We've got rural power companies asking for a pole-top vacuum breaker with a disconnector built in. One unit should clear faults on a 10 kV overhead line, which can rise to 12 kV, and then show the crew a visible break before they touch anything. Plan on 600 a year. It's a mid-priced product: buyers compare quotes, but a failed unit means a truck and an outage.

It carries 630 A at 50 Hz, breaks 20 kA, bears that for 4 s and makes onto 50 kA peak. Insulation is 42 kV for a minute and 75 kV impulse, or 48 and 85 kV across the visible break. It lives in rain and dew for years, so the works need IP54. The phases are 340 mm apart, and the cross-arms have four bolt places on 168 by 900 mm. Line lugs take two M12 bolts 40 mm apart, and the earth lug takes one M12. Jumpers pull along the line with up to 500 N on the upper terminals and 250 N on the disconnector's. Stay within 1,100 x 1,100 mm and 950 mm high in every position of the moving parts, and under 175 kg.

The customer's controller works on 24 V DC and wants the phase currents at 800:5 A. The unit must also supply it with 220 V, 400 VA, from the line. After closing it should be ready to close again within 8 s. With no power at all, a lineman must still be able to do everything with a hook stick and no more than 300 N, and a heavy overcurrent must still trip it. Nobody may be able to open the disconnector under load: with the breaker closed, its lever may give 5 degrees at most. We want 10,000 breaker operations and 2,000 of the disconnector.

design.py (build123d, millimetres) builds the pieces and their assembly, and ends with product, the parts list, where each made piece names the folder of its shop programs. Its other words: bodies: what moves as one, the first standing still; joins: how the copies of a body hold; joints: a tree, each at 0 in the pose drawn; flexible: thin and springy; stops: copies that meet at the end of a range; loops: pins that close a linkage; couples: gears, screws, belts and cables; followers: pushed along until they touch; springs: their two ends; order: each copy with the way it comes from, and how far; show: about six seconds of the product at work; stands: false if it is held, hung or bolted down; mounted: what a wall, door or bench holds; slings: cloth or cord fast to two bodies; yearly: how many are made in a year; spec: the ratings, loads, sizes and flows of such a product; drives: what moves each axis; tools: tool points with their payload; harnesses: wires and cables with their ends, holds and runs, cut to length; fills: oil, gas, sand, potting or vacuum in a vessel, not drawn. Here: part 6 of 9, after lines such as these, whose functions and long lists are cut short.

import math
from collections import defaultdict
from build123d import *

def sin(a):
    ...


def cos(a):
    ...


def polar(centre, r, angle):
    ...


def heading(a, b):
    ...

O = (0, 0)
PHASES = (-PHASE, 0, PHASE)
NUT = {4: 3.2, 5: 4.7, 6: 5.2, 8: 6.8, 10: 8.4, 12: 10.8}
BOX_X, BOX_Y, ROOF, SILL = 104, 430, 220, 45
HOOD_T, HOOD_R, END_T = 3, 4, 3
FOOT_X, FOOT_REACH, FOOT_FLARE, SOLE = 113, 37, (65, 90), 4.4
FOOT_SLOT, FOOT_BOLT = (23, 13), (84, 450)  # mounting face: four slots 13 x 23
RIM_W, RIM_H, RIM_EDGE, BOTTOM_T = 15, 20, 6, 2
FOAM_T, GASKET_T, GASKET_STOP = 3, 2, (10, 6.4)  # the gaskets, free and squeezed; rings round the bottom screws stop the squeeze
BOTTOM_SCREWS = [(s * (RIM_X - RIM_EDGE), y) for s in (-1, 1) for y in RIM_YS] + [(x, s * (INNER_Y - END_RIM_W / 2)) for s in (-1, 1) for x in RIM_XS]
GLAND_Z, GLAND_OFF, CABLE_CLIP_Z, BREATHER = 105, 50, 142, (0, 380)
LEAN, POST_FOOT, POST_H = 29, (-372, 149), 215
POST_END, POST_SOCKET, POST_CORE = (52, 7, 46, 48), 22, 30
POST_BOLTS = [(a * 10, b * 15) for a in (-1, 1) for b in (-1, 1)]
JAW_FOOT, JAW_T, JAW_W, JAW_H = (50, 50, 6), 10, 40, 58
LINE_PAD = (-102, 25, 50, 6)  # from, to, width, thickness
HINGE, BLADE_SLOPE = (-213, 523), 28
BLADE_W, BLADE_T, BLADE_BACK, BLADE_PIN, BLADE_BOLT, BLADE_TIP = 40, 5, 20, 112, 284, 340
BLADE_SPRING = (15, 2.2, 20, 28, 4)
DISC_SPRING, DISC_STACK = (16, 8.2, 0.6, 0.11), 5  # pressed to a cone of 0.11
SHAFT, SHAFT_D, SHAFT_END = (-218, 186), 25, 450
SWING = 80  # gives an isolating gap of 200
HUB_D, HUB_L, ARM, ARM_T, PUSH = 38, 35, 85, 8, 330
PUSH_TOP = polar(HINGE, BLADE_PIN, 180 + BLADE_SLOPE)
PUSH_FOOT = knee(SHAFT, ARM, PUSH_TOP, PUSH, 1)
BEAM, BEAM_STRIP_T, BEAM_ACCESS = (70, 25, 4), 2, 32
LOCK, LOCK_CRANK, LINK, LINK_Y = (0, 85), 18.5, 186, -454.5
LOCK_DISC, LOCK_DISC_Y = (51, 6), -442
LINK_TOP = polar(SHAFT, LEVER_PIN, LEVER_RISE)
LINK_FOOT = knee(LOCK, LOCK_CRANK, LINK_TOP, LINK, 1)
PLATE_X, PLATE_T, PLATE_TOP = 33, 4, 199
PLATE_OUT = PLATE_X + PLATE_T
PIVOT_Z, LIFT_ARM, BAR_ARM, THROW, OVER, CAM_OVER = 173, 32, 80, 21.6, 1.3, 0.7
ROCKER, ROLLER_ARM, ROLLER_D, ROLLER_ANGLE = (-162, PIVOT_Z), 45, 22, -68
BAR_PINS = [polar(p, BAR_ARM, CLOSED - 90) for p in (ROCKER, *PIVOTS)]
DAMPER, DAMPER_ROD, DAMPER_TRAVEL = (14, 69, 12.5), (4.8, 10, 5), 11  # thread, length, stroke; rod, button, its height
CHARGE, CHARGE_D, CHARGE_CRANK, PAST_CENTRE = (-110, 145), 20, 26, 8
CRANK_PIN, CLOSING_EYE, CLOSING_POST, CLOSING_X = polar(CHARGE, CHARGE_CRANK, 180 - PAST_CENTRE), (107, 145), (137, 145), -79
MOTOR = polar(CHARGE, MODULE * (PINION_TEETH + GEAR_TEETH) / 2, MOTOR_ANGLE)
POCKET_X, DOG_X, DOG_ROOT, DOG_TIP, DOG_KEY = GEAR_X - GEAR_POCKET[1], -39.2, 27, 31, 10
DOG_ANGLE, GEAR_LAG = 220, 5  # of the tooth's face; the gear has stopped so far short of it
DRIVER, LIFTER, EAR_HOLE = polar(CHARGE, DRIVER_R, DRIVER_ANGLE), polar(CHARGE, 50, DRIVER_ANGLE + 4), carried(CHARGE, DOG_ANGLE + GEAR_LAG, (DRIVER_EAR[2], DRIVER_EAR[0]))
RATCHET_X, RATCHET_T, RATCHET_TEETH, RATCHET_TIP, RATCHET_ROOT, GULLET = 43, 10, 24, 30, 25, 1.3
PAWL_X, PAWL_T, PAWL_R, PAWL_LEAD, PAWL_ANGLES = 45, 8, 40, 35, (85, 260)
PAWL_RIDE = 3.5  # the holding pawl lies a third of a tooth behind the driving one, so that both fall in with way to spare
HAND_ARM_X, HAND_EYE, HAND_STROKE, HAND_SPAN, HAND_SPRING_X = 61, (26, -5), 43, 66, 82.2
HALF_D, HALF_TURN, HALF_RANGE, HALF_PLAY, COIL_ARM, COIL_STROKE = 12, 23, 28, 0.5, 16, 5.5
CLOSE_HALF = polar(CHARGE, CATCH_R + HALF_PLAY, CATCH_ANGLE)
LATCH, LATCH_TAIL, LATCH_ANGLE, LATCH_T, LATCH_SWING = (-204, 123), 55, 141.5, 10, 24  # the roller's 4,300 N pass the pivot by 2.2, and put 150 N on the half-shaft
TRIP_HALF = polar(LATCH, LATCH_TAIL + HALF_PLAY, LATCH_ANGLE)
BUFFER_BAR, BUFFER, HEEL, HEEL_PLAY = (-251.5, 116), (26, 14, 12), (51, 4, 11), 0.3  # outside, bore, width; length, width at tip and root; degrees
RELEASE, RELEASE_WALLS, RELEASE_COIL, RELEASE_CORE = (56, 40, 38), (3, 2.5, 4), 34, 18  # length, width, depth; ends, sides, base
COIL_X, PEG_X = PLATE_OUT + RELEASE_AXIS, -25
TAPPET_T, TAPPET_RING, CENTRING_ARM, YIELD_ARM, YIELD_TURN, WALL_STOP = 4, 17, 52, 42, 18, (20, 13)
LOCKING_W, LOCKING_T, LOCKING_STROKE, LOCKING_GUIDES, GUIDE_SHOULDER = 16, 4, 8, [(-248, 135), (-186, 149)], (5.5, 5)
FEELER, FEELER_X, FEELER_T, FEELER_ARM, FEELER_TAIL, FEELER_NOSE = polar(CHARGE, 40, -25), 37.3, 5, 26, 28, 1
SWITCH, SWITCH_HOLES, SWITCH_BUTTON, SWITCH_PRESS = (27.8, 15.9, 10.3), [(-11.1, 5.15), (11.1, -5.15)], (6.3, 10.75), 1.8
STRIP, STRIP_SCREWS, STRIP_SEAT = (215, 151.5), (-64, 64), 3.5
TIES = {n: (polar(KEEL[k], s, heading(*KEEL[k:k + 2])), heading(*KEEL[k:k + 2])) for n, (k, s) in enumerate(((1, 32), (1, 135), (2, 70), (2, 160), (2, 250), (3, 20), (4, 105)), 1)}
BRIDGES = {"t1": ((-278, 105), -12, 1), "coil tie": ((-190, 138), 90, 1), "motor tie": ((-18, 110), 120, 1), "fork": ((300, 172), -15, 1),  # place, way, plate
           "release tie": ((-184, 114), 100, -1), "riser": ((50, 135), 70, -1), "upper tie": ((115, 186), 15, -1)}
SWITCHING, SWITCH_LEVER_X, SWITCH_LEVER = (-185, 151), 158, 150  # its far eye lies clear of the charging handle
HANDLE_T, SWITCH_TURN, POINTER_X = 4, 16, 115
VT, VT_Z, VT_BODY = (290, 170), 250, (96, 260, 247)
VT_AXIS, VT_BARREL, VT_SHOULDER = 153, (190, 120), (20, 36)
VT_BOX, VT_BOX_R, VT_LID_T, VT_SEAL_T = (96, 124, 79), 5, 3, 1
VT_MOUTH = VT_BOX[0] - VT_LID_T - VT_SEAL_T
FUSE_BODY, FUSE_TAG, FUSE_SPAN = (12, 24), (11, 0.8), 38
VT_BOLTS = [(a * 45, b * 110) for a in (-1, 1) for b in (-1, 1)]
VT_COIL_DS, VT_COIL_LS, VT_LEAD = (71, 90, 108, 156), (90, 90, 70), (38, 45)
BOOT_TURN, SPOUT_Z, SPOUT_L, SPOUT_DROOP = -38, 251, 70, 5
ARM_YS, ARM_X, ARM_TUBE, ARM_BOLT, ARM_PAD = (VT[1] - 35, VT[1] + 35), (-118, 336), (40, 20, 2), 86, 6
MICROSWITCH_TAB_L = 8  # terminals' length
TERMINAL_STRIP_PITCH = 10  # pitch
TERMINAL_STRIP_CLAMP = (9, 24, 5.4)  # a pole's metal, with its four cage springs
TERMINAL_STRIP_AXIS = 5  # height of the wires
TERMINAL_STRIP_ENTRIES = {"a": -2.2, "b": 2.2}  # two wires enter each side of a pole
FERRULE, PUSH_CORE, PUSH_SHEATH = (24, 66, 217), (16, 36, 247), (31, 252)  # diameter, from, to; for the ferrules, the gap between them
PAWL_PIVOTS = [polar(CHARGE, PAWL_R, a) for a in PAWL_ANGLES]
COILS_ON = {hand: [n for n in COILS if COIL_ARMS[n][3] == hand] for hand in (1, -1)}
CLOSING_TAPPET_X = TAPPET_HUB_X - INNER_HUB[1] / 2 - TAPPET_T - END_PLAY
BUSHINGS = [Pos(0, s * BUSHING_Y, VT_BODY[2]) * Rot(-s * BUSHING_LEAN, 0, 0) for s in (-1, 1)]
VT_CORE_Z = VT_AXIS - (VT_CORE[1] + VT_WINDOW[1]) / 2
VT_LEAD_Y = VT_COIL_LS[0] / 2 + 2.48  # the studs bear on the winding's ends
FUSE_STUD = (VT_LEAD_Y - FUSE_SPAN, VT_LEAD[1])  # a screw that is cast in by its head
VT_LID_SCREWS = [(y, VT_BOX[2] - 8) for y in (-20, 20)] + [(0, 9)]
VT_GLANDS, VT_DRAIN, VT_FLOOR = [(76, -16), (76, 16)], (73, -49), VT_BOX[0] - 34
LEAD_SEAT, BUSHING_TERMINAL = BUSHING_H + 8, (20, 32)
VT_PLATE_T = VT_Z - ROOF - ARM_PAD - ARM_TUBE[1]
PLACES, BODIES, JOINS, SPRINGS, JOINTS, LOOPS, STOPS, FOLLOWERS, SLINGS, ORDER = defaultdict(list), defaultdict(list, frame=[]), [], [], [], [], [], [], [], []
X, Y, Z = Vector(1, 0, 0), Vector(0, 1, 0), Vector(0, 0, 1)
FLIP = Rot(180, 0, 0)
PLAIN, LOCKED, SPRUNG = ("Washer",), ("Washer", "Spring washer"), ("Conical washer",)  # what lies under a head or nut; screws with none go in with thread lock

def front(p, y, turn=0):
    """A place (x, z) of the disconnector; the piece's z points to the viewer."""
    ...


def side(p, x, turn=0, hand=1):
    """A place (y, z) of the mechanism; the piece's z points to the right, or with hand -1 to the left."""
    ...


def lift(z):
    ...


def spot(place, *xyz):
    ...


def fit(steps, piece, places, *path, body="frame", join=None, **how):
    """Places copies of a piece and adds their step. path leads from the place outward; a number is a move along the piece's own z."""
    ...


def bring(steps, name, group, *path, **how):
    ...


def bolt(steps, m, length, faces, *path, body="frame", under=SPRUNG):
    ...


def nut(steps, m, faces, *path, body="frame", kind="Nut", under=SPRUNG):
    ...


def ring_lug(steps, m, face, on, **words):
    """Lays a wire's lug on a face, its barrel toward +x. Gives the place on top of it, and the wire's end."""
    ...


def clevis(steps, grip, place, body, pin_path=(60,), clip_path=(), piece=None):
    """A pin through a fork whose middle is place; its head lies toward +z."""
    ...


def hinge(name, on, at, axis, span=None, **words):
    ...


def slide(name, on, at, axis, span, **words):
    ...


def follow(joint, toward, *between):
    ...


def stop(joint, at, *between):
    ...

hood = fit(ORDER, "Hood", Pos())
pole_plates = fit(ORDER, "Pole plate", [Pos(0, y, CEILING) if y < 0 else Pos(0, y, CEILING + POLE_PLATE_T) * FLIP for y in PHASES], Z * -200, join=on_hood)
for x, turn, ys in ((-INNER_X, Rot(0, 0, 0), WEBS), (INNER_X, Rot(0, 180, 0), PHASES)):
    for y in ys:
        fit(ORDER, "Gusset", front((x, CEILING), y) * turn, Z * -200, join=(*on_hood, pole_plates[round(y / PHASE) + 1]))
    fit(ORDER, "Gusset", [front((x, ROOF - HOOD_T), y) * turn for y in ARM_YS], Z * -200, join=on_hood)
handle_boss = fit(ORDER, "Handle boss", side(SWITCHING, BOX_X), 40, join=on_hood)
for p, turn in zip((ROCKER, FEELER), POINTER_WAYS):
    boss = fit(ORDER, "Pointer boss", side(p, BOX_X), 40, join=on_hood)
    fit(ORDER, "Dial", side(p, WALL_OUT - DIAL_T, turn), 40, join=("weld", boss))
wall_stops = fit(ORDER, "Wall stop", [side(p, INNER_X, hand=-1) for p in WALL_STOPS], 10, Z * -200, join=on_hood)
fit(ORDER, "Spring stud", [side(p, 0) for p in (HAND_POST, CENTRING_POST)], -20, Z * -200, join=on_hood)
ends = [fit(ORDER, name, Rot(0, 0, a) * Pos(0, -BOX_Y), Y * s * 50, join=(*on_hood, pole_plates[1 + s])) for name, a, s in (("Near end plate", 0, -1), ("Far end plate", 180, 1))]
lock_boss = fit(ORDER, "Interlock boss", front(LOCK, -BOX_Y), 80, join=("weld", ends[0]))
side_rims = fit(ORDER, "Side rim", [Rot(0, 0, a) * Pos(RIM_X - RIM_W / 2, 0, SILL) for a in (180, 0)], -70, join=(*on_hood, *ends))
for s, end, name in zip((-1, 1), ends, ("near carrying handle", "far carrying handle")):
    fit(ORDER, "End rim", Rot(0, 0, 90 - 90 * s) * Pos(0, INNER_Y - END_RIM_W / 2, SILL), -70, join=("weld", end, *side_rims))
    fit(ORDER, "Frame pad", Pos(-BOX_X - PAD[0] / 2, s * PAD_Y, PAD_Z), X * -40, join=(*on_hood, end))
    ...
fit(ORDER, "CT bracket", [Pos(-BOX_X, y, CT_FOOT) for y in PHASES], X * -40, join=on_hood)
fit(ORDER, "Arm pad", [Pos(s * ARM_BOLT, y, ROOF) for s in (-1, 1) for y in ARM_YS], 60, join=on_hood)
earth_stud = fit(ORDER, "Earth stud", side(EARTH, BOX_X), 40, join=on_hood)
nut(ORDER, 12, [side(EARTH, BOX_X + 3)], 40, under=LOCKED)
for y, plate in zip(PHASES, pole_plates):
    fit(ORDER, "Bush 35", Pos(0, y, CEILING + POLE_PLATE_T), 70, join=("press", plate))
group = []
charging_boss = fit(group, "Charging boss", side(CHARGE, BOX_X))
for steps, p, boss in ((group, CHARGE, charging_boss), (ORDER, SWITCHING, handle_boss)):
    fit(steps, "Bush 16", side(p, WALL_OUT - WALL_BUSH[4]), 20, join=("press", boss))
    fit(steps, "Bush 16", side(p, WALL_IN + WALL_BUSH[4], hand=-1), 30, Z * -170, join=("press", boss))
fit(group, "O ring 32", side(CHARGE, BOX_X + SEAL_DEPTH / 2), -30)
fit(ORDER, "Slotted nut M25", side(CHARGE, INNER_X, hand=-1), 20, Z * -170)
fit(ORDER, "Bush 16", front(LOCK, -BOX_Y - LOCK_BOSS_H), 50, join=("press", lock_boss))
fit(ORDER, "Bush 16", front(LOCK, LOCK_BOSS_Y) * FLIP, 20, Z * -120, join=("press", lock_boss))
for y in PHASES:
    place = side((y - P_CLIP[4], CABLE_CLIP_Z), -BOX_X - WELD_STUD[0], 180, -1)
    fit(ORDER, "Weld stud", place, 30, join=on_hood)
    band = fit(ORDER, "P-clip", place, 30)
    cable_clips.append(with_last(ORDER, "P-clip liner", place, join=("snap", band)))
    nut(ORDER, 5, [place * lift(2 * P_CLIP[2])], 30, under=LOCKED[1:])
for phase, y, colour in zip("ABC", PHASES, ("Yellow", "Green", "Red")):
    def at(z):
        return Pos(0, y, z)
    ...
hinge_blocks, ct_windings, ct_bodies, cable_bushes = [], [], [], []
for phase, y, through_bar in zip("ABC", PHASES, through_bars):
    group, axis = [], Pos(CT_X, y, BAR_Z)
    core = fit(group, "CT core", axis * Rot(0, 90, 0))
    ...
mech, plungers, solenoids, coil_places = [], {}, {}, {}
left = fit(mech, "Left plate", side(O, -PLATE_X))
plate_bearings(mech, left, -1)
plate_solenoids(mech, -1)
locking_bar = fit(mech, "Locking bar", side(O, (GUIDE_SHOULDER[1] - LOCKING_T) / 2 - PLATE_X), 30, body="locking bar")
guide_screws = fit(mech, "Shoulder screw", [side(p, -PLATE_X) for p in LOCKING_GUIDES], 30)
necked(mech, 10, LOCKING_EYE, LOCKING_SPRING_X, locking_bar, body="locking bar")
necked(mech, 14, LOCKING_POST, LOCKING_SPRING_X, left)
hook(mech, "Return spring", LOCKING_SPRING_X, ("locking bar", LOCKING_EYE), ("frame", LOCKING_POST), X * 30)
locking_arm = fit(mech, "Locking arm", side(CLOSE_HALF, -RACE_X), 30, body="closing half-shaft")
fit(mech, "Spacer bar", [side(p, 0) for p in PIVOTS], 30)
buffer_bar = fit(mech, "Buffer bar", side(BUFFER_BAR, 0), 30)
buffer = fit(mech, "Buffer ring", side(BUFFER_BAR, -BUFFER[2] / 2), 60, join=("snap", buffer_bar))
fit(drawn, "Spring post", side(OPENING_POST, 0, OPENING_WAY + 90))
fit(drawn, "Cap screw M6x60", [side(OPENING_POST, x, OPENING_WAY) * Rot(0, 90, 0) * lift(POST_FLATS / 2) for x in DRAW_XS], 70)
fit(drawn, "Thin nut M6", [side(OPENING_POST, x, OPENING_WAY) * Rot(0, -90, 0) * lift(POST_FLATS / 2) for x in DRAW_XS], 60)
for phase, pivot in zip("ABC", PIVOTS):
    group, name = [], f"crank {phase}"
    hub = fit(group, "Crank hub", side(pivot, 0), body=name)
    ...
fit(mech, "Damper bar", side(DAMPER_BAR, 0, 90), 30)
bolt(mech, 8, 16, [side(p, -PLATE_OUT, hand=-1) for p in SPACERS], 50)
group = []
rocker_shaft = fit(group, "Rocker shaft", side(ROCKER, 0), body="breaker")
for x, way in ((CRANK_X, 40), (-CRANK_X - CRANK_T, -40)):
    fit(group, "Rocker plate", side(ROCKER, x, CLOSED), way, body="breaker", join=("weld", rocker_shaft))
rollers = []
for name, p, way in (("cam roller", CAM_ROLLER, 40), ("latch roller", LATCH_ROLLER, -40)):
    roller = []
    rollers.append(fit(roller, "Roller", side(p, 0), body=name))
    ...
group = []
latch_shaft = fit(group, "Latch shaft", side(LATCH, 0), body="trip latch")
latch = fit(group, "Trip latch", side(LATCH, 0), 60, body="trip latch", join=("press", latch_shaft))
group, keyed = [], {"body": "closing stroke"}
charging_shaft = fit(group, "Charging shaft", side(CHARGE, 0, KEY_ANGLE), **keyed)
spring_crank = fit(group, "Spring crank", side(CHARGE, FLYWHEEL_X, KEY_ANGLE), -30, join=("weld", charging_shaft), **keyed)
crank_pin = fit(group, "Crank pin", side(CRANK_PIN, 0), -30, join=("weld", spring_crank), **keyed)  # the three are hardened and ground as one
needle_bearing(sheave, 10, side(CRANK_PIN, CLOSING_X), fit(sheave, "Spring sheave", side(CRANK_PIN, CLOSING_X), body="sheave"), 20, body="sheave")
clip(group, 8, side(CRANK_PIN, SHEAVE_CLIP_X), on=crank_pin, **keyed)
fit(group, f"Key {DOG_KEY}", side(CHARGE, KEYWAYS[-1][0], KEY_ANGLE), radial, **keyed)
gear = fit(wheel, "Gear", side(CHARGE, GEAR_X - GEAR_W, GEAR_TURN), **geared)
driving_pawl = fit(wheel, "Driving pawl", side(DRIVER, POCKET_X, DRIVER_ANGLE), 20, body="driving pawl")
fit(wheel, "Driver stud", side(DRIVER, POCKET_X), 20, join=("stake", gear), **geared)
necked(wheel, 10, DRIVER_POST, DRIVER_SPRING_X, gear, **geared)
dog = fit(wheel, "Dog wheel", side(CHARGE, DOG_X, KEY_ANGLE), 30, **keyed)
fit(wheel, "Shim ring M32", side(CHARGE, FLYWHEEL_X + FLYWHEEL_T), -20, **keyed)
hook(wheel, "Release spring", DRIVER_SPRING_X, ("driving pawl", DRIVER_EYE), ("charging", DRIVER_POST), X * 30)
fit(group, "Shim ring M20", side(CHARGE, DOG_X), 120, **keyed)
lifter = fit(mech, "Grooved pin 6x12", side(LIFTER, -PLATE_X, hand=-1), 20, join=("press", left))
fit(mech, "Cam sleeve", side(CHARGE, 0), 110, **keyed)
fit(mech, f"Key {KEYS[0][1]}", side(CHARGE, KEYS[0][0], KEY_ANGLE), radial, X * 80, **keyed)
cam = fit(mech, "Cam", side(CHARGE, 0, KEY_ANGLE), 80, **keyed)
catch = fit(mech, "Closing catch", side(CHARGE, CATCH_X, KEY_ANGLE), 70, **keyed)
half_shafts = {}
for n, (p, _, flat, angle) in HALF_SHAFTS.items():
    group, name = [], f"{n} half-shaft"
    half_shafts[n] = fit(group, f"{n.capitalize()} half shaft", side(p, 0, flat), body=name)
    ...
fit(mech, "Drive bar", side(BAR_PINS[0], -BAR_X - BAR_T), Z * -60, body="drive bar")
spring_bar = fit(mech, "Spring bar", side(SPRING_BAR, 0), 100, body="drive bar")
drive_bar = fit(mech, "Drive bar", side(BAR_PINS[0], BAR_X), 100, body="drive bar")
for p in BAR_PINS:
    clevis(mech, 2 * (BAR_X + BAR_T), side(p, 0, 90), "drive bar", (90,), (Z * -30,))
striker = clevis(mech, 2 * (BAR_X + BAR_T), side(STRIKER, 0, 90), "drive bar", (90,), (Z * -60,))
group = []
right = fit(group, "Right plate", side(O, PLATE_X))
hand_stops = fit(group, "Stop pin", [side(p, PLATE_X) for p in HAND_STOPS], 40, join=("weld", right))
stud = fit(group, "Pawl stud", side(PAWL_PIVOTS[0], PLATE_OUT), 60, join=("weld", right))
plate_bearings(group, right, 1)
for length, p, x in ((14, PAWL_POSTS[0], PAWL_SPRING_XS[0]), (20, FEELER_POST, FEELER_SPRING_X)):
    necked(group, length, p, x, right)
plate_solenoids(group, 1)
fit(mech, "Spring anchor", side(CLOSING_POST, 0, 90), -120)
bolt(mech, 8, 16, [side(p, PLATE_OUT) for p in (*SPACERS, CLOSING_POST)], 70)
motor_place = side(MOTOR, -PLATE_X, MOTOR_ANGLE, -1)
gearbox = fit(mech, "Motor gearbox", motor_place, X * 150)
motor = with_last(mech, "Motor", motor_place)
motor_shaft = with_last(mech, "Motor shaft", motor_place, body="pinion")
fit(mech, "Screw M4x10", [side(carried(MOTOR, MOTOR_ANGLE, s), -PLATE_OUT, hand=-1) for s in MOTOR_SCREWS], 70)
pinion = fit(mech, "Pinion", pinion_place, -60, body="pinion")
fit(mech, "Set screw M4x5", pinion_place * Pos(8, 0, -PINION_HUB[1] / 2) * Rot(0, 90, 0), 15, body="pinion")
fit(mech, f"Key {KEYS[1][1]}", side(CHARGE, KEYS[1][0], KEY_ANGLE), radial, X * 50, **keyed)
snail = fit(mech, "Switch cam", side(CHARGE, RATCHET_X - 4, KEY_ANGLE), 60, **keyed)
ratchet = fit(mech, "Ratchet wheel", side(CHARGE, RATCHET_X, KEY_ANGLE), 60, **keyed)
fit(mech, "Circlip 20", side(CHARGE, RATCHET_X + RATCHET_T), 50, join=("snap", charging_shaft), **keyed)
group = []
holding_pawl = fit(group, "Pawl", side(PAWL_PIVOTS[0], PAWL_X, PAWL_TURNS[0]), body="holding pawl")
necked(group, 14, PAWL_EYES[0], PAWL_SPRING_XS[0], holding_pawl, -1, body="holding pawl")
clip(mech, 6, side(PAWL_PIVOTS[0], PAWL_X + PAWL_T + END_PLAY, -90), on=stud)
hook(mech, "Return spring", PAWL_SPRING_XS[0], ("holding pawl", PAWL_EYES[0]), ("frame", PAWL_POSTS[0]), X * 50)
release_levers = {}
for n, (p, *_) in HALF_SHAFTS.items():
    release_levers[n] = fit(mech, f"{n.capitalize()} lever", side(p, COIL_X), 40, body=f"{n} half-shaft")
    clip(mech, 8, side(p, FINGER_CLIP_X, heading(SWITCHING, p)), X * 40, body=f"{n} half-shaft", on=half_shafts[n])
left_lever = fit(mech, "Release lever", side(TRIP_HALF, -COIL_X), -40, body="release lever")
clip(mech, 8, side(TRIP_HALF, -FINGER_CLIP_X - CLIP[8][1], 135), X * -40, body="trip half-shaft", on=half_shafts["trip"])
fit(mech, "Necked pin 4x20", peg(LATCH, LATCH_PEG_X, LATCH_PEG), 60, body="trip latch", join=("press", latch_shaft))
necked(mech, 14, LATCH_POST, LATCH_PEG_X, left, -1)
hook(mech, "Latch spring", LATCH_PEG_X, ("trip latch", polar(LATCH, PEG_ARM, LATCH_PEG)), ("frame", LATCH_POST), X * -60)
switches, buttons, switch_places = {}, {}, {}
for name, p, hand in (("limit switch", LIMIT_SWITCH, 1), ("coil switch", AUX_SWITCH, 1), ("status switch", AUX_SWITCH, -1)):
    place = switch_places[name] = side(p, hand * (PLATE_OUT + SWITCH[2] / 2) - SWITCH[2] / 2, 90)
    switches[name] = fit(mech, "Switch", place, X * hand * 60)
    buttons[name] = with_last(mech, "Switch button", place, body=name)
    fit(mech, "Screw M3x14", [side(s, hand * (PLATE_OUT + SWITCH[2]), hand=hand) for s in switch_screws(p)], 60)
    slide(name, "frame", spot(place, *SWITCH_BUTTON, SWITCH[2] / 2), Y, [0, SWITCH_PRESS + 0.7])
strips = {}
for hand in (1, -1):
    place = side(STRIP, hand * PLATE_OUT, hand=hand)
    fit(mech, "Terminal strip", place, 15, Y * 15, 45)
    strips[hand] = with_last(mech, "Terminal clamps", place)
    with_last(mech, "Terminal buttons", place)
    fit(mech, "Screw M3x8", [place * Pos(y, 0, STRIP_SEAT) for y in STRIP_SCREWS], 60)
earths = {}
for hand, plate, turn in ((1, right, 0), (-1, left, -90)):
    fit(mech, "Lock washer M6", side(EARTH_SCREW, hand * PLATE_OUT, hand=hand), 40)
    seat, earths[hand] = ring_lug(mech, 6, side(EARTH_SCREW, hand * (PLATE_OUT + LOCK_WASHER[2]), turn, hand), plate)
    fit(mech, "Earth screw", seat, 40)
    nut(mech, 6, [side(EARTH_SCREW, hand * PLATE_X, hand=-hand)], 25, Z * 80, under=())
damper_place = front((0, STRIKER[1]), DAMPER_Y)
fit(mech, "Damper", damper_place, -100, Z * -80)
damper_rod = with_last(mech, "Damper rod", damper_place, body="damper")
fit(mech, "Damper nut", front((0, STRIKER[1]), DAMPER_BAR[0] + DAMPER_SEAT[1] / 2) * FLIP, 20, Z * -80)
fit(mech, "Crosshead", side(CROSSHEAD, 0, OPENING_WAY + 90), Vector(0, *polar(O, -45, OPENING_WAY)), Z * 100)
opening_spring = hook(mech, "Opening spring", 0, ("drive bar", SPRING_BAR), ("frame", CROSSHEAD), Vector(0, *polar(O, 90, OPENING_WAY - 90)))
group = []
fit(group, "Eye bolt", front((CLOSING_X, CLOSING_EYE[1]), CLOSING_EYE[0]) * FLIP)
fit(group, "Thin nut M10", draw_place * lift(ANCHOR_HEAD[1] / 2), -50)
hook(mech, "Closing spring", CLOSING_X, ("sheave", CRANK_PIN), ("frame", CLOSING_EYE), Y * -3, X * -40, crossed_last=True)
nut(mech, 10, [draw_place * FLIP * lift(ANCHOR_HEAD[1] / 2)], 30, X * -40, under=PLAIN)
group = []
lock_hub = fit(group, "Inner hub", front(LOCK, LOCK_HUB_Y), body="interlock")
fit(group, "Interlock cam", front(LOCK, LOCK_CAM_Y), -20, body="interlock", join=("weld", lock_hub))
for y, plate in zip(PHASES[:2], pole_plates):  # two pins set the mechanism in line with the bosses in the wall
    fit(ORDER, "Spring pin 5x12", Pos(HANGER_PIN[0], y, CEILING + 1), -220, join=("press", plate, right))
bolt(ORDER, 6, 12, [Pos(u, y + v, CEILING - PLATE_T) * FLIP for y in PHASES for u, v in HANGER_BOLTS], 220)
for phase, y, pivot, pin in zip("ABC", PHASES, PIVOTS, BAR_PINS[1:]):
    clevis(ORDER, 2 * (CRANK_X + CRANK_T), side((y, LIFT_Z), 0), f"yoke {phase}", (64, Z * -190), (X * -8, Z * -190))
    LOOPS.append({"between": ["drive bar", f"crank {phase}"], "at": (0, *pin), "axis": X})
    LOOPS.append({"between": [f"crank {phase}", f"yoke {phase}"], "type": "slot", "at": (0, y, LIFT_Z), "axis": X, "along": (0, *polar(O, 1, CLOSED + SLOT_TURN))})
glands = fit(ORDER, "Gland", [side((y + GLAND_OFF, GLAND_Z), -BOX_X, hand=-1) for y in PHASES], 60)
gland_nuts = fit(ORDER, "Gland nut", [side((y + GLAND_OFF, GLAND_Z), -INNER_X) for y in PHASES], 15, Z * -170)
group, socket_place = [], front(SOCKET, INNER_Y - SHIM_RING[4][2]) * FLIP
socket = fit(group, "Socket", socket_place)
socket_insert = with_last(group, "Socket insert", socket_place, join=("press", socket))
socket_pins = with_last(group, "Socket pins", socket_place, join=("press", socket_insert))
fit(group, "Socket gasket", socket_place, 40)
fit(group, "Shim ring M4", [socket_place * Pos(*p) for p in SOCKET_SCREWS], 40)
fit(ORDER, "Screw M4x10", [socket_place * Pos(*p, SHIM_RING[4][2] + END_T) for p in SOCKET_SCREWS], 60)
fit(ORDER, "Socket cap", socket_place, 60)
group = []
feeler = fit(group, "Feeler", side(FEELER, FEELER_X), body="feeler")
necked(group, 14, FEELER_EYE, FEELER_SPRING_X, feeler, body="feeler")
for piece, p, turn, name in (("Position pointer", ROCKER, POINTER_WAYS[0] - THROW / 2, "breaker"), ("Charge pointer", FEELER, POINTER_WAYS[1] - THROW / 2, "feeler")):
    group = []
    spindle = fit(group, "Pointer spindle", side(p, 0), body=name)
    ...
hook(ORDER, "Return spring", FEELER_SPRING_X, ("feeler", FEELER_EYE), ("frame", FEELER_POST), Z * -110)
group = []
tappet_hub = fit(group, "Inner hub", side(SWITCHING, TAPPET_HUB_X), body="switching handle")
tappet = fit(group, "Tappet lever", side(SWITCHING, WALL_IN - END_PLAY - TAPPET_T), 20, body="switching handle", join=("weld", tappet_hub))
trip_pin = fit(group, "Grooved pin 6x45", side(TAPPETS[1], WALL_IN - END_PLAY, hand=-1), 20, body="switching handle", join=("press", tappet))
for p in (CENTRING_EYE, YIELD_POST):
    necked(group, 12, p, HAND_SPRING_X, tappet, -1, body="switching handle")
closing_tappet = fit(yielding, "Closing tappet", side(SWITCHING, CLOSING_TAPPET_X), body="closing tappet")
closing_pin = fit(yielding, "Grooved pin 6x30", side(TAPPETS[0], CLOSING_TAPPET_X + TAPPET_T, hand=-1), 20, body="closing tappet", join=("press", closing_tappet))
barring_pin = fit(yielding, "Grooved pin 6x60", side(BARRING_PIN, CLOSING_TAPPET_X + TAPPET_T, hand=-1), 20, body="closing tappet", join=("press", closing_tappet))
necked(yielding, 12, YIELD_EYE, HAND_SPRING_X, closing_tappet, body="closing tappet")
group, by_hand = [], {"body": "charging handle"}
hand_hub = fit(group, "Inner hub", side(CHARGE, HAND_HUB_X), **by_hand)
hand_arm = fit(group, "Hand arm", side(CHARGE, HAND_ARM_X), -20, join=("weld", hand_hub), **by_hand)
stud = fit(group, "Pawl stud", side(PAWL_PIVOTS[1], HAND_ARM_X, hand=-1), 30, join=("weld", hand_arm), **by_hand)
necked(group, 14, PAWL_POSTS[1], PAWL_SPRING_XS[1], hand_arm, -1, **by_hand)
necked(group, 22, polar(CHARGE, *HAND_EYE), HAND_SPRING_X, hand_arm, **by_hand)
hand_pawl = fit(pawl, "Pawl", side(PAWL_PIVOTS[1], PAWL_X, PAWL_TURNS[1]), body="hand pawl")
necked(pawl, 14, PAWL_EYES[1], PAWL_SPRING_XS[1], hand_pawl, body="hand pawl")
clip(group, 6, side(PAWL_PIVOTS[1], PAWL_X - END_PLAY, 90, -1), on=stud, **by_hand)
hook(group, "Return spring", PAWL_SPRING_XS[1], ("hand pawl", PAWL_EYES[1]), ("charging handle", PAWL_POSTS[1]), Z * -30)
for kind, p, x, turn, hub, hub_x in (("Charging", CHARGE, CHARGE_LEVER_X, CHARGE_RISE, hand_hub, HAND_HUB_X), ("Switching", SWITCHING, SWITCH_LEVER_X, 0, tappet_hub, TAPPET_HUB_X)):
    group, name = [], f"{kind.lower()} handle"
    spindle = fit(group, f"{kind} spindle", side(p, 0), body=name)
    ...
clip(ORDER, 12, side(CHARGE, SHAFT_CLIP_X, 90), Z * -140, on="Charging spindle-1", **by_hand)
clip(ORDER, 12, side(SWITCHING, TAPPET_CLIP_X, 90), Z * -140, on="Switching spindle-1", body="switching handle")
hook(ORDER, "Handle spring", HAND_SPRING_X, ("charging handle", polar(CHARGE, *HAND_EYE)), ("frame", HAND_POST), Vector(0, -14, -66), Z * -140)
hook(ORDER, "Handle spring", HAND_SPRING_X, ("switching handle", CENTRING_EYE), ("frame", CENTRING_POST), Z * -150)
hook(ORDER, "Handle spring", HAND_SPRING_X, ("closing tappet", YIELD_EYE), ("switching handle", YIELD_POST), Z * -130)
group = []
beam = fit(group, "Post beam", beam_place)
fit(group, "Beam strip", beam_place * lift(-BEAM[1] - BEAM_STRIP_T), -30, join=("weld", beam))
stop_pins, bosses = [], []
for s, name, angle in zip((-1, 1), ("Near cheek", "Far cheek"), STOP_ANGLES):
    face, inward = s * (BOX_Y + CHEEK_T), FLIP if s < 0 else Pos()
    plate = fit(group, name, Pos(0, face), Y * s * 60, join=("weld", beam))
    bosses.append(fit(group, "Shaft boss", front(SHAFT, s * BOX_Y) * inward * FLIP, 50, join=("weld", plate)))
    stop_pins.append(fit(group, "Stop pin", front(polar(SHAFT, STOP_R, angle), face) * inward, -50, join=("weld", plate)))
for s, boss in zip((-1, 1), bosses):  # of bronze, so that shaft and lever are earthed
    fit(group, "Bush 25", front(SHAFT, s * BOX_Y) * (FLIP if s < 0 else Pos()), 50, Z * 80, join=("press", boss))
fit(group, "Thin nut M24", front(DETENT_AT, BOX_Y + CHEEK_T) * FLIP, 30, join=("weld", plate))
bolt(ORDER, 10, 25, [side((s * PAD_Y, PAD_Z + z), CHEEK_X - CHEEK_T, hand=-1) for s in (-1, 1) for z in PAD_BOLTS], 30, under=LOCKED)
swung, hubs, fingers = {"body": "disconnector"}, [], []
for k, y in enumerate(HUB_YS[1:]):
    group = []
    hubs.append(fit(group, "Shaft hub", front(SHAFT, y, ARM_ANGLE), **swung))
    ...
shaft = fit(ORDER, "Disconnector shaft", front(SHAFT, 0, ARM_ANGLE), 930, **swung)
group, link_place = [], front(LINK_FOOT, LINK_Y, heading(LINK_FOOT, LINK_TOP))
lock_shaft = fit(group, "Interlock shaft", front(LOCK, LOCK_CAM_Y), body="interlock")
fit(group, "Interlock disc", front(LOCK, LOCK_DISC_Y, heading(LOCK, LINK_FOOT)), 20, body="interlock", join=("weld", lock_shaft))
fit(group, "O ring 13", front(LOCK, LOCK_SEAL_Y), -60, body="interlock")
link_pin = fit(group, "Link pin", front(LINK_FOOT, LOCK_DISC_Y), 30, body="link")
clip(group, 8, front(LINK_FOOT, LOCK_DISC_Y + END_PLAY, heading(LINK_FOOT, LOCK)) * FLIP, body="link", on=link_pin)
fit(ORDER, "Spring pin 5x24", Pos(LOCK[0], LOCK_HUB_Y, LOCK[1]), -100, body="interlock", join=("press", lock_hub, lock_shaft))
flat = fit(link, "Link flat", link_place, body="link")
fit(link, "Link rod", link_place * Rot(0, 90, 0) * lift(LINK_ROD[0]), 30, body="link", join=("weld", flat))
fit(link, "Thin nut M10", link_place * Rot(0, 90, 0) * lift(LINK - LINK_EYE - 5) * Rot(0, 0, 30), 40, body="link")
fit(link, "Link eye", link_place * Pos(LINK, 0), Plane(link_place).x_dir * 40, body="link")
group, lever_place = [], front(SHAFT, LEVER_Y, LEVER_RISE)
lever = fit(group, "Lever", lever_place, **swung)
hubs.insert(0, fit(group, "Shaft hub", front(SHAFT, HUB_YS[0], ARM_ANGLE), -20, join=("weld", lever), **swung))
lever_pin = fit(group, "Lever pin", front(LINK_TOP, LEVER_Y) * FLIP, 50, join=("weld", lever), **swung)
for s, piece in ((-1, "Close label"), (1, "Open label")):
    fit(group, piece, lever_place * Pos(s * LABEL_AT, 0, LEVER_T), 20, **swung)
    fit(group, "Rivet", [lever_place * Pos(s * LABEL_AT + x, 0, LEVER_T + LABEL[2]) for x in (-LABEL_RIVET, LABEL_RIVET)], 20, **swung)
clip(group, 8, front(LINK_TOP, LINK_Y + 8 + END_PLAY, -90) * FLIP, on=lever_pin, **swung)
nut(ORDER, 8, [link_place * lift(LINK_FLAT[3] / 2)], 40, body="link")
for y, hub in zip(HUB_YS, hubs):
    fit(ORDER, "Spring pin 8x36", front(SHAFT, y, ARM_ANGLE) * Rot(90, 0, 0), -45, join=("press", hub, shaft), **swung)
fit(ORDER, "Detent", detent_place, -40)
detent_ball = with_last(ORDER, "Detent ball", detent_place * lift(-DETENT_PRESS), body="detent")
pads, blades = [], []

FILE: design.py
for phase, y, colour in zip("ABC", PHASES, ("Yellow", "Green", "Red")):
    group, foot = [], Pos(POST_FOOT[0], y, POST_FOOT[1]) * Rot(0, -LEAN, 0)
    top = foot * lift(POST_H)
    core = fit(group, "Post core", foot * lift(POST_END[3] - POST_SOCKET))
    fittings = fit(group, "Post end", [foot, top * FLIP], -40, join=("crimp", core))
    fit(group, "Post sheath", foot, join=("overmould", core, *fittings), in_place="poured")
    jaw = []  # silver-brazed
    fit(jaw, "Jaw", top, 20, join=("braze", fit(jaw, "Jaw foot", top)))
    bring(group, f"jaw {phase}", jaw, Plane(foot).z_dir * 20)
    pads.append(fit(group, "Line pad", top * lift(JAW_FOOT[2]), 70))
    bolt(group, 6, 20, [top * Pos(*p, JAW_FOOT[2] + LINE_PAD[3]) for p in POST_BOLTS], 80)
    bring(ORDER, f"post {phase}", group, Plane(foot).z_dir * 60)
    bolt(ORDER, 12, 20, [foot * lift(-BEAM[2]) * FLIP], 80)

    group, name, rod_place = [], f"push rod {phase}", Pos(PUSH_FOOT[0], y, PUSH_FOOT[1]) * Rot(0, 90 - heading(PUSH_FOOT, PUSH_TOP), 0)
    core = fit(group, "Push core", rod_place * lift(PUSH_CORE[1]), body=name)
    fittings = [fit(group, piece, rod_place * lift(z), way, body=name, join=("crimp", core)) for piece, z, way in (("Push fork", 0, -50), ("Push eye", PUSH, 50))]
    fit(group, "Push sheath", rod_place, body=name, join=("overmould", core, *fittings), in_place="poured")
    bring(ORDER, name, group, Z * 100)
    clevis(ORDER, 20, front(PUSH_FOOT, y, 90), name)
    hinge(name, "disconnector", front(PUSH_FOOT, y).position, Y)

    knife, blade_place, outside = {"body": f"blade {phase}"}, front(HINGE, y, BLADE_SLOPE), JAW_T / 2 + BLADE_T
    blades.append(fit(ORDER, "Blade", blade_place * FLIP * lift(JAW_T / 2), 60, **knife))
    fit(ORDER, "Blade spacer", blade_place * Pos(-BLADE_BOLT, 0, -JAW_T / 2), 60, **knife)
    fit(ORDER, "Blade", blade_place * lift(JAW_T / 2), 60, **knife)
    sprung = [blade_place * Pos(x, 0) for x in (0, -BLADE_BOLT)]
    (stack, seat), (_, _, t, cone) = (p * FLIP * lift(outside) for p in sprung), DISC_SPRING
    for k in range(DISC_STACK):
        fit(ORDER, "Disc spring", stack * (lift(t + cone) * FLIP if k % 2 else Pos()), Y * 60, **knife)
        stack *= lift(t + cone)
    bolt(ORDER, 8, 40, [stack], 80, under=PLAIN, **knife)
    blade_spring = fit(ORDER, "Blade spring", seat, 60, **knife)
    bolt(ORDER, 8, 55, [seat * lift(BLADE_SPRING[2])], 80, under=PLAIN, **knife)
    nut(ORDER, 8, [p * lift(outside) for p in sprung], 60, kind="Lock nut", under=PLAIN, **knife)
    clevis(ORDER, 2 * outside, blade_place * Pos(-BLADE_PIN, 0), knife["body"])
    fit(ORDER, f"{colour} cover", blade_place, Plane(blade_place).y_dir * 70, join=("snap", blade_spring), **knife)
    hinge(knife["body"], "frame", blade_place.position, Y)
    LOOPS.append({"between": [name, knife["body"]], "at": front(PUSH_TOP, y).position, "axis": Y})

# Voltage transformer
group, vt = [], Pos(*VT, VT_Z)
vt_plate = fit(group, "VT plate", Pos(*VT, ROOF + ARM_PAD + ARM_TUBE[1]))
fit(group, "VT arm", [Pos(0, y, ROOF + ARM_PAD) for y in ARM_YS], -30, join=("weld", vt_plate))
bring(ORDER, "bracket", group, Z * 60)
nut(ORDER, 12, [Pos(s * ARM_BOLT, y, ROOF + ARM_PAD + ARM_TUBE[1]) for s in (-1, 1) for y in ARM_YS], 60)
group, coils = [], vt * lift(VT_AXIS)
wound = [fit(group, "VT secondary", coils * Rot(90, 0, 0))]
for piece in ("VT barrier", "VT primary"):
    wound.append(fit(group, piece, coils * Rot(90, 0, 0), 100, join=("glue", wound[-1])))
halves = [fit(group, "VT core", vt * lift(VT_CORE_Z) * Rot(0, 0, a), Y * cos(a) * 80) for a in (0, 180)]
JOINS.append([*halves, "glue"])
wraps = [fit(group, piece, vt * lift(VT_CORE_Z), join=(how, *halves), in_place="wound") for piece, how in (("Core band", "tie"), ("Core pad", "glue"))]
bushing_rods = [fit(group, "Bushing rod", coils * Rot(0, 0, a), Y * cos(a) * -120) for a in (0, 180)]
bushing_terminals = fit(group, "Bushing terminal", [vt * b * lift(LEAD_SEAT) for b in BUSHINGS], 40)
secondary_studs = fit(group, "Secondary stud", [vt * Pos(0, s * VT_LEAD_Y) for s in (-1, 1)], X * 60)
inserts = fit(group, "Insert", [vt * Pos(*p) for p in VT_BOLTS], -40)
inserts += [*fit(group, "Insert M4", [vt * side(p, VT_MOUTH) for p in VT_LID_SCREWS], 40), fit(group, "Core earth pin", vt, -40)]
fuse_stud = fit(group, "Bolt M5x25", vt * side(FUSE_STUD, VT_FLOOR - 5, hand=-1), -40)
vt_body = fit(group, "VT body", vt, 520, join=("overmould", *wound, *halves, *wraps, *bushing_rods, *bushing_terminals, *secondary_studs, fuse_stud, *inserts))
bring(ORDER, "voltage transformer", group, Z * 60)
seats = [vt * Pos(*p, -VT_PLATE_T) * FLIP for p in VT_BOLTS]
seats[2], base_earth = ring_lug(ORDER, 10, seats[2] * Rot(0, 0, -60), vt_plate)
bolt(ORDER, 10, 20, seats, 60, under=LOCKED)
fit(ORDER, "Gland", [vt * Pos(*p, 1) * FLIP for p in VT_GLANDS], 40)
seats, lead_ends = zip(*[ring_lug(ORDER, 8, vt * b * Rot(0, 0, BOOT_TURN) * lift(LEAD_SEAT), terminal) for b, terminal in zip(BUSHINGS, bushing_terminals)])
bolt(ORDER, 8, 16, list(seats), 40)
fit(ORDER, "Gland nut", [vt * Pos(*p, 5) for p in VT_GLANDS], 10, X * 40)
neutral, live, fused = (vt * side(p, VT_FLOOR + NUT[5], a) for p, a in (((-VT_LEAD_Y, VT_LEAD[1]), -25), ((VT_LEAD_Y, VT_LEAD[1]), 0), (FUSE_STUD, -72)))
nut(ORDER, 5, [p * lift(-NUT[5]) for p in (neutral, live, fused)], 50, under=())
fit(ORDER, "Fuse", live * Pos(-FUSE_SPAN / 2, 0), 50)
live, fused = (p * lift(FUSE_TAG[1]) for p in (live, fused))
nut(ORDER, 5, [fused], 50, under=())
(neutral, fused), supply_ends = zip(*[ring_lug(ORDER, 5, face, stud, fitted_in_place=True) for face, stud in ((neutral, secondary_studs[0]), (fused * lift(NUT[5]), fuse_stud))])
neutral, winding_earth = ring_lug(ORDER, 5, neutral * Rot(0, 0, -65), secondary_studs[0], fitted_in_place=True)
secondary_nuts = nut(ORDER, 5, [neutral, live, fused], 50, under=LOCKED)
boots = fit(ORDER, "Boot", [vt * b * Rot(0, 0, BOOT_TURN) for b in BUSHINGS], 100, join=("snap", vt_body))
fit(ORDER, "Lid gasket", vt * side(O, VT_MOUTH), 30)
fit(ORDER, "Shim ring M4", [vt * side(p, VT_MOUTH) for p in VT_LID_SCREWS], 30)
fit(ORDER, "VT lid", vt * side(O, VT_MOUTH + VT_SEAL_T), 30)
fit(ORDER, "Screw M4x10", [vt * side(p, VT_BOX[0]) for p in VT_LID_SCREWS], 30)

# The bottom is closed last
group, underside = [], lift(SILL - GASKET_T - BOTTOM_T)
fit(group, "Bottom plate", underside)
fit(group, "Gasket", underside * lift(BOTTOM_T), 30)
fit(group, "Gasket stop", [underside * Pos(*p, BOTTOM_T) for p in BOTTOM_SCREWS], 30)
fit(group, "Breather", underside * Pos(*BREATHER) * FLIP, 30)  # lets the dew out
fit(group, "Gland nut", underside * Pos(*BREATHER, BOTTOM_T), 30)
bring(ORDER, "bottom", group, Z * -60)
bolt(ORDER, 6, 12, [underside * Pos(*p) * FLIP for p in BOTTOM_SCREWS], 60, under=LOCKED[1:])
feet = [Pos(a * FOOT_BOLT[0], b * FOOT_BOLT[1]) for a in (-1, 1) for b in (-1, 1)]
fit(ORDER, "Foot bolt", [p * lift(SOLE) * FLIP for p in feet], 40)  # long enough to take the cross-arms as well
nut(ORDER, 8, [p * lift(SOLE + END_T) for p in feet], 30, kind="Flange nut", under=["Large washer"])

hinge("breaker", "frame", (0, *ROCKER), X, [-OVER, THROW], after={"trip coil": COIL_STROKE})
hinge("drive bar", "breaker", (0, *BAR_PINS[0]), X)
hinge("trip latch", "frame", (0, *LATCH), X, [-HEEL_PLAY, LATCH_SWING])
slide("damper", "frame", damper_place.position, Y, [0, DAMPER[2]])
hinge("charging", "frame", (POCKET_X, *CHARGE), -X, after={"closing coil": COIL_STROKE, "breaker": -CAM_OVER})
hinge("closing stroke", "charging", (0, *CHARGE), -X, after={"closing coil": COIL_STROKE, "breaker": -CAM_OVER})  # the shaft runs ahead of the gear, whose pawl then pushes it on
hinge("sheave", "closing stroke", (CLOSING_X, *CRANK_PIN), X)
hinge("driving pawl", "charging", (POCKET_X, *DRIVER), X, [-1, 24])
hinge("pinion", "frame", (-PLATE_X, *MOTOR), X)
hinge("closing half-shaft", "frame", (0, *CLOSE_HALF), -X, [0, HALF_RANGE])
hinge("release lever", "frame", (-COIL_X, *TRIP_HALF), X, [0, HALF_TURN])
hinge("trip half-shaft", "release lever", (0, *TRIP_HALF), X, [0, HALF_RANGE])
hinge("switching handle", "frame", (BOX_X, *SWITCHING), X, [-SWITCH_TURN, SWITCH_TURN])
hinge("closing tappet", "switching handle", (CLOSING_TAPPET_X, *SWITCHING), -X, [0, YIELD_TURN])
hinge("charging handle", "frame", (BOX_X, *CHARGE), -X, [0, HAND_STROKE])

hinge("holding pawl", "frame", (PAWL_X, *PAWL_PIVOTS[0]), X, [-4 - PAWL_RIDE, 15 - PAWL_RIDE])
hinge("hand pawl", "charging handle", (PAWL_X, *PAWL_PIVOTS[1]), X, [-4, 15])
hinge("feeler", "frame", (BOX_X, *FEELER), X, [-1, THROW + 1])
hinge("disconnector", "frame", front(SHAFT, 0).position, Y, [0, SWING], after={"trip coil": COIL_STROKE, "breaker": THROW}, holds_by=[blades[0], hinge_blocks[0]])
hinge("link", "disconnector", front(LINK_TOP, LINK_Y).position, Y)
hinge("interlock", "frame", front(LOCK, -BOX_Y).position, -Y)
slide("locking bar", "frame", (LOCKING_T / 2 - PLATE_X, *LOCKING_GUIDES[0]), -Y, [0, LOCKING_STROKE])
LOOPS.append({"between": ["link", "interlock"], "at": front(LINK_FOOT, LOCK_DISC_Y).position, "axis": Y})
follow("trip latch", -1, latch, rollers[1])
follow("closing tappet", -1, barring_pin, drive_bar)
follow("closing half-shaft", -1, release_levers["closing"], closing_pin, plungers["closing coil"])
follow("release lever", -1, left_lever, *[plungers[n] for n in COILS_ON[-1]])
follow("trip half-shaft", -1, release_levers["trip"], trip_pin, plungers["trip coil"], plungers["overcurrent release"])
follow("holding pawl", -1, holding_pawl, ratchet)
follow("hand pawl", -1, hand_pawl, ratchet)
follow("driving pawl", -1, driving_pawl, dog, lifter)
follow("feeler", -1, feeler, snail)
follow("damper", -1, damper_rod, striker)
follow("limit switch", -1, buttons["limit switch"], feeler)
follow("coil switch", -1, buttons["coil switch"], spring_bar)
follow("status switch", -1, buttons["status switch"], spring_bar)
follow("locking bar", -1, locking_bar, locking_arm)
follow("detent", -1, detent_ball, fingers[1])
stop("breaker", THROW, spring_bar, right)
stop("breaker", -OVER, spring_bar, right)
stop("trip latch", -HEEL_PLAY, latch, buffer)
stop("disconnector", 0, fingers[0], stop_pins[0])
stop("disconnector", SWING, fingers[1], stop_pins[1])
stop("charging handle", 0, hand_arm, hand_stops[0])
stop("charging handle", HAND_STROKE, hand_arm, hand_stops[1])
stop("switching handle", -SWITCH_TURN, tappet, wall_stops[0])
stop("switching handle", SWITCH_TURN, tappet, wall_stops[1])
stop("trip half-shaft", 0, half_shafts["trip"], left_lever)
stop("closing tappet", 0, closing_tappet, trip_pin)
stop("closing tappet", YIELD_TURN, closing_tappet, trip_pin)
stop("locking bar", 0, locking_bar, guide_screws[0])
stop("locking bar", LOCKING_STROKE, locking_bar, guide_screws[0])

CAM_STEPS, CAM_REST = [(15, 20.6), (45, 10.5), (75, 2.4), (97, -0.4), (115, -CAM_OVER)], 236  # cam, rocker; the flywheel swings on until the pawl takes it
HAND_WOUND = CAM_REST - CAM_REST % (360 / RATCHET_TEETH) + HAND_STROKE
SHOW = [{"move": {"trip coil": COIL_STROKE}, "seconds": 0.2}, {"move": {"breaker": THROW}, "seconds": 0.3},
        {"move": {"disconnector": SWING}, "seconds": 1.5}, {"move": {"disconnector": 0}, "seconds": 1.5},
        {"move": {"switching handle": SWITCH_TURN}, "seconds": 0.4},
        *[{"move": {"closing stroke": a, "breaker": b}, "seconds": 0.1, "steady": True} for a, b in CAM_STEPS],
        {"move": {"trip coil": 0}, "seconds": 0.1}, {"move": {"closing stroke": CAM_REST, "breaker": 0}, "seconds": 0.1},
        {"move": {"switching handle": 0}, "seconds": 0.3}, {"move": {"charging handle": HAND_STROKE, "closing stroke": HAND_WOUND}, "seconds": 0.4},
        {"move": {"charging handle": 0}, "seconds": 0.3}, {"move": {"charging": HAND_WOUND + GEAR_LAG, "closing stroke": -GEAR_LAG}, "seconds": 0.9, "steady": True},
        {"move": {"charging": 360 - PAST_CENTRE + GEAR_LAG}, "seconds": 0.5, "steady": True}, {"move": {"charging": 360, "closing stroke": 0}, "seconds": 0.1, "steady": True}]


# ---------------------------------------------------------------- wiring
def loose_end(points):
    return {"by": "open", "at": points[-1], "out": (points[-2] - points[-1]).normalized()}


def round_bushing(*turns):
    """Points (radius, angle, height) about the near bushing."""
    return [spot(vt * BUSHINGS[0], *polar(O, r, a), h) for r, a, h in turns]


def hank(start, end, inner, outer, back):
    """Turns of spare wire that hang over the far bushing, from one angle to another."""
    points = []
    for a in range(start, end - 1, -15):
        x, z = polar(HANK, inner + (outer - inner) * (a - start) / (end - start) + HANK_OVAL * cos(2 * a + 110), a)
        points.append(Vector(x, HANK_Y + back - HANK_LEAN * sin(a), z))
    return points


def dressed(start, *via):
    return {"via": [start, 0, *via], "dressed": True}


def terminals_at(copy, by, out, pins):
    return {"on": copy, "by": by, "at": sum(pins.values(), Vector()) / len(pins), "out": out, "pins": pins}


def on_strip(hand, way, entries):
    """Ferrules in the right (1) or left (-1) strip, from above (1) or below (-1); an entry is its pole and a or b."""
    x, z = hand * (PLATE_OUT + TERMINAL_STRIP_AXIS), STRIP[1] + way * TERMINAL_STRIP_CLAMP[1] / 2
    return terminals_at(strips[hand], "ferrule", Z * way, {n: Vector(x, STRIP[0] + TERMINAL_STRIP_PITCH * (int(n[:-1]) - 6.5) + TERMINAL_STRIP_ENTRIES[n[-1]], z) for n in entries.split()})


def on_switch(name):
    place, mid, tip = switch_places[name], SWITCH[2] / 2, MICROSWITCH_TAB_L
    return {f"{name} common": terminals_at(switches[name], "spade 4.8", Y, {"1": spot(place, -9, -SWITCH[1] / 2 - tip, mid)}),
            name: terminals_at(switches[name], "spade 4.8", Z, {n: spot(place, SWITCH[0] / 2 + tip, y, mid) for n, y in (("NC", 4.5), ("NO", -1.5))})}


def on_coil(name):
    place, (s, z) = coil_places[name], COIL_LEADS[name]
    by, y = ("solder", RELEASE[1] / 2) if "release" in name else ("lead", 9)
    return terminals_at(solenoids[name], by, Plane(place).y_dir * s, {"1": spot(place, 0, y * s, z), "2": spot(place, 0, y * s, z - 4)})


def tie(hand, k, bundle, beside=False):
    """A tie that holds a bundle under a side plate's edge, or beside it."""
    (p, a), off = TIES[k], bundle / 2 + 0.3
    x, drop = (PLATE_OUT + off, -3) if beside else (PLATE_X + PLATE_T / 2, off)
    return {"tie": right if hand > 0 else left, "at": (hand * x, *polar(p, drop, a - 90)), "along": (0, *polar(O, 1, a))}


def bridge(name, bundle):
    """A tie that holds a bundle on a side plate's face."""
    p, a, hand = BRIDGES[name]
    return {"tie": right if hand > 0 else left, "at": (hand * (PLATE_OUT + bundle / 2 + 0.3), *p), "along": (0, *polar(O, 1, a))}


def wrapped(*via):
    return {"via": via, "cover": "white spiral"}


# Supplies and circuits
#   Line, 12 kV, 630 A: upper terminal, interrupter, braid, ring seat, through bar, hinge block, blades, jaw, line pad.
#   Voltage transformer, 10 kV / 220 V, 500 VA: two red leads from the line; a 4 A fuse and two black wires to the controller, which stands apart
#     with its charger, its battery and the 24 V fuses; the green wire earths the 220 V winding.
#   Controller, 24 V DC, through the socket and the right strip:
#     pole 1, +24 V, 2.8 A: limit switch, motor, pole 2, 0 V; pole 6 tells that it runs; with the spring charged the switch shorts the motor, which brakes it
#     pole 4, close, 5 A for 50 ms: closing coil, coil switch (made while the breaker is open), pole 3, 0 V
#     pole 5, trip, 5 A for 50 ms: trip coil, coil switch (made while the breaker is closed), pole 3
#     The controller holds the anti-pump relay, and gives its closing pulse only while pole 6 is dead, that is with the spring charged.
#   Status switch: poles 1 to 3 of the left strip, free of potential.
#   Current transformers, 800/5 A, 3.9 A at 630 A: poles 5 and 6, 8 and 9, 11 and 12 of the left strip; 6, 9 and 12 are the star point, earthed once, on the left plate.
#     Each loop is one series circuit: transformer, socket pin 10, 12 or 14, the controller's current input, pin 11, 13 or 15, release, star point.
#     The releases lie on pole 7 of the right strip and poles 7 and 10 of the left one. Bridges in the socket join each pair of pins before the plug
#     has left them, so that no loop ever opens; the releases then trip at 5 A, that is at 800 A. While it is alive, the controller shorts them to the
#     star point on pin 17, behind its inputs: it measures the whole current and trips by its own setting and delay. A twentieth still passes
#     the releases' 3 ohms of impedance, so they stay as a high-set stage from about 16 kA.
HANK, HANK_Y, HANK_LEAN, HANK_OVAL = (297, 412), 255, 62, 6
CONTROL, MEASURE, EARTHING = "1 mm2 black", "1.5 mm2 yellow", "1.5 mm2 green-yellow"
# Where the wires leave each coil: side, and how far behind its face
COIL_LEADS = {"closing coil": (1, -28), "trip coil": (-1, -30), "overcurrent release": (1, -40), "second release": (-1, -40), "third release": (1, -36)}
CT_POLES = {"A": ("5b", "6a"), "B": ("8b", "9a"), "C": ("11b", "12a")}
HARNESSES = [
    {"name": "Mechanism loom", "after": opening_spring,
     "ends": {"strip": on_strip(1, -1, "1a 2a 3a 4a 5a 6a 7a 8a"), **on_switch("limit switch"), **on_switch("coil switch"),
              "motor": terminals_at(motor, "solder", Plane(motor_place).y_dir, {n: spot(motor_place, x, 0, -122) for n, x in (("1", 13.8), ("2", -13.8))}),
              **{n: on_coil(n) for n in COILS_ON[1]}},
     "holds": {**{f"t{k}": tie(1, k, bundle, beside=k == 2) for k, bundle in enumerate((10, 10, 12, 12, 12), 2)}, **{n: bridge(n, bundle) for n, bundle in (("t1", 8), ("coil tie", 7), ("motor tie", 6))}},
     "runs": [["overcurrent release", 44, "t1"], wrapped("t1", 117, (42, -232, 96), "t2", 105, "t3", 92, "t4", 92, "t5", 85, (35, 165, 61), "t6"),
              ["t6", 80, (46, 202, 96), "strip"], ["trip coil", 66, "coil tie"], ["closing coil", 66, "coil tie", 84, (44, -189, 100), "t2"],
              ["motor", 95, (70, -35, 135), "motor tie", 70, (45, -2, 76), "t4"], ["limit switch", 105, (46, -50, 145), "motor tie"], ["limit switch common", 75, (50, -10, 88), (44, -2, 68), "t4"],
              ["coil switch", 125, (50, 145, 128), (50, 198, 100), "t6"], ["coil switch common", 70, (50, 190, 92), "t6"]],
     "wires": [["+24V", "strip.1a", "limit switch.NO", CONTROL, 2.8], ["motor", "limit switch common.1", "motor.1", CONTROL, 2.8], ["0V", "motor.2", "strip.2a", CONTROL, 2.8], ["0V", "limit switch.NC", "motor.2", CONTROL],
               ["0V", "strip.3a", "coil switch common.1", CONTROL], ["close", "strip.4a", "closing coil.1", CONTROL], ["close return", "closing coil.2", "coil switch.NO", CONTROL],
               ["trip", "strip.5a", "trip coil.1", CONTROL], ["trip return", "trip coil.2", "coil switch.NC", CONTROL], ["motor", "motor.1", "strip.6a", CONTROL],
               ["A", "strip.7a", "overcurrent release.1", MEASURE, 5], ["star", "overcurrent release.2", "strip.8a", MEASURE, 5]]},
    {"name": "Status wires", "after": opening_spring, "ends": {"strip": on_strip(-1, -1, "1a 2a 3a"), **on_switch("status switch")},
     "runs": [["status switch", 54, "strip"], ["status switch common", 75, "strip"]],
     "wires": [["status", "strip.3a", "status switch common.1", CONTROL], ["is closed", "strip.1a", "status switch.NC", CONTROL], ["is open", "strip.2a", "status switch.NO", CONTROL]]},
    {"name": "Star earth", "after": opening_spring, "ends": {"strip": on_strip(-1, -1, "12b"), "earth": earths[-1]},
     "runs": [["strip", 75, (-43, 294, 112), "earth"]], "wires": [["star>PE", "strip.12b", "earth.1", EARTHING]]},
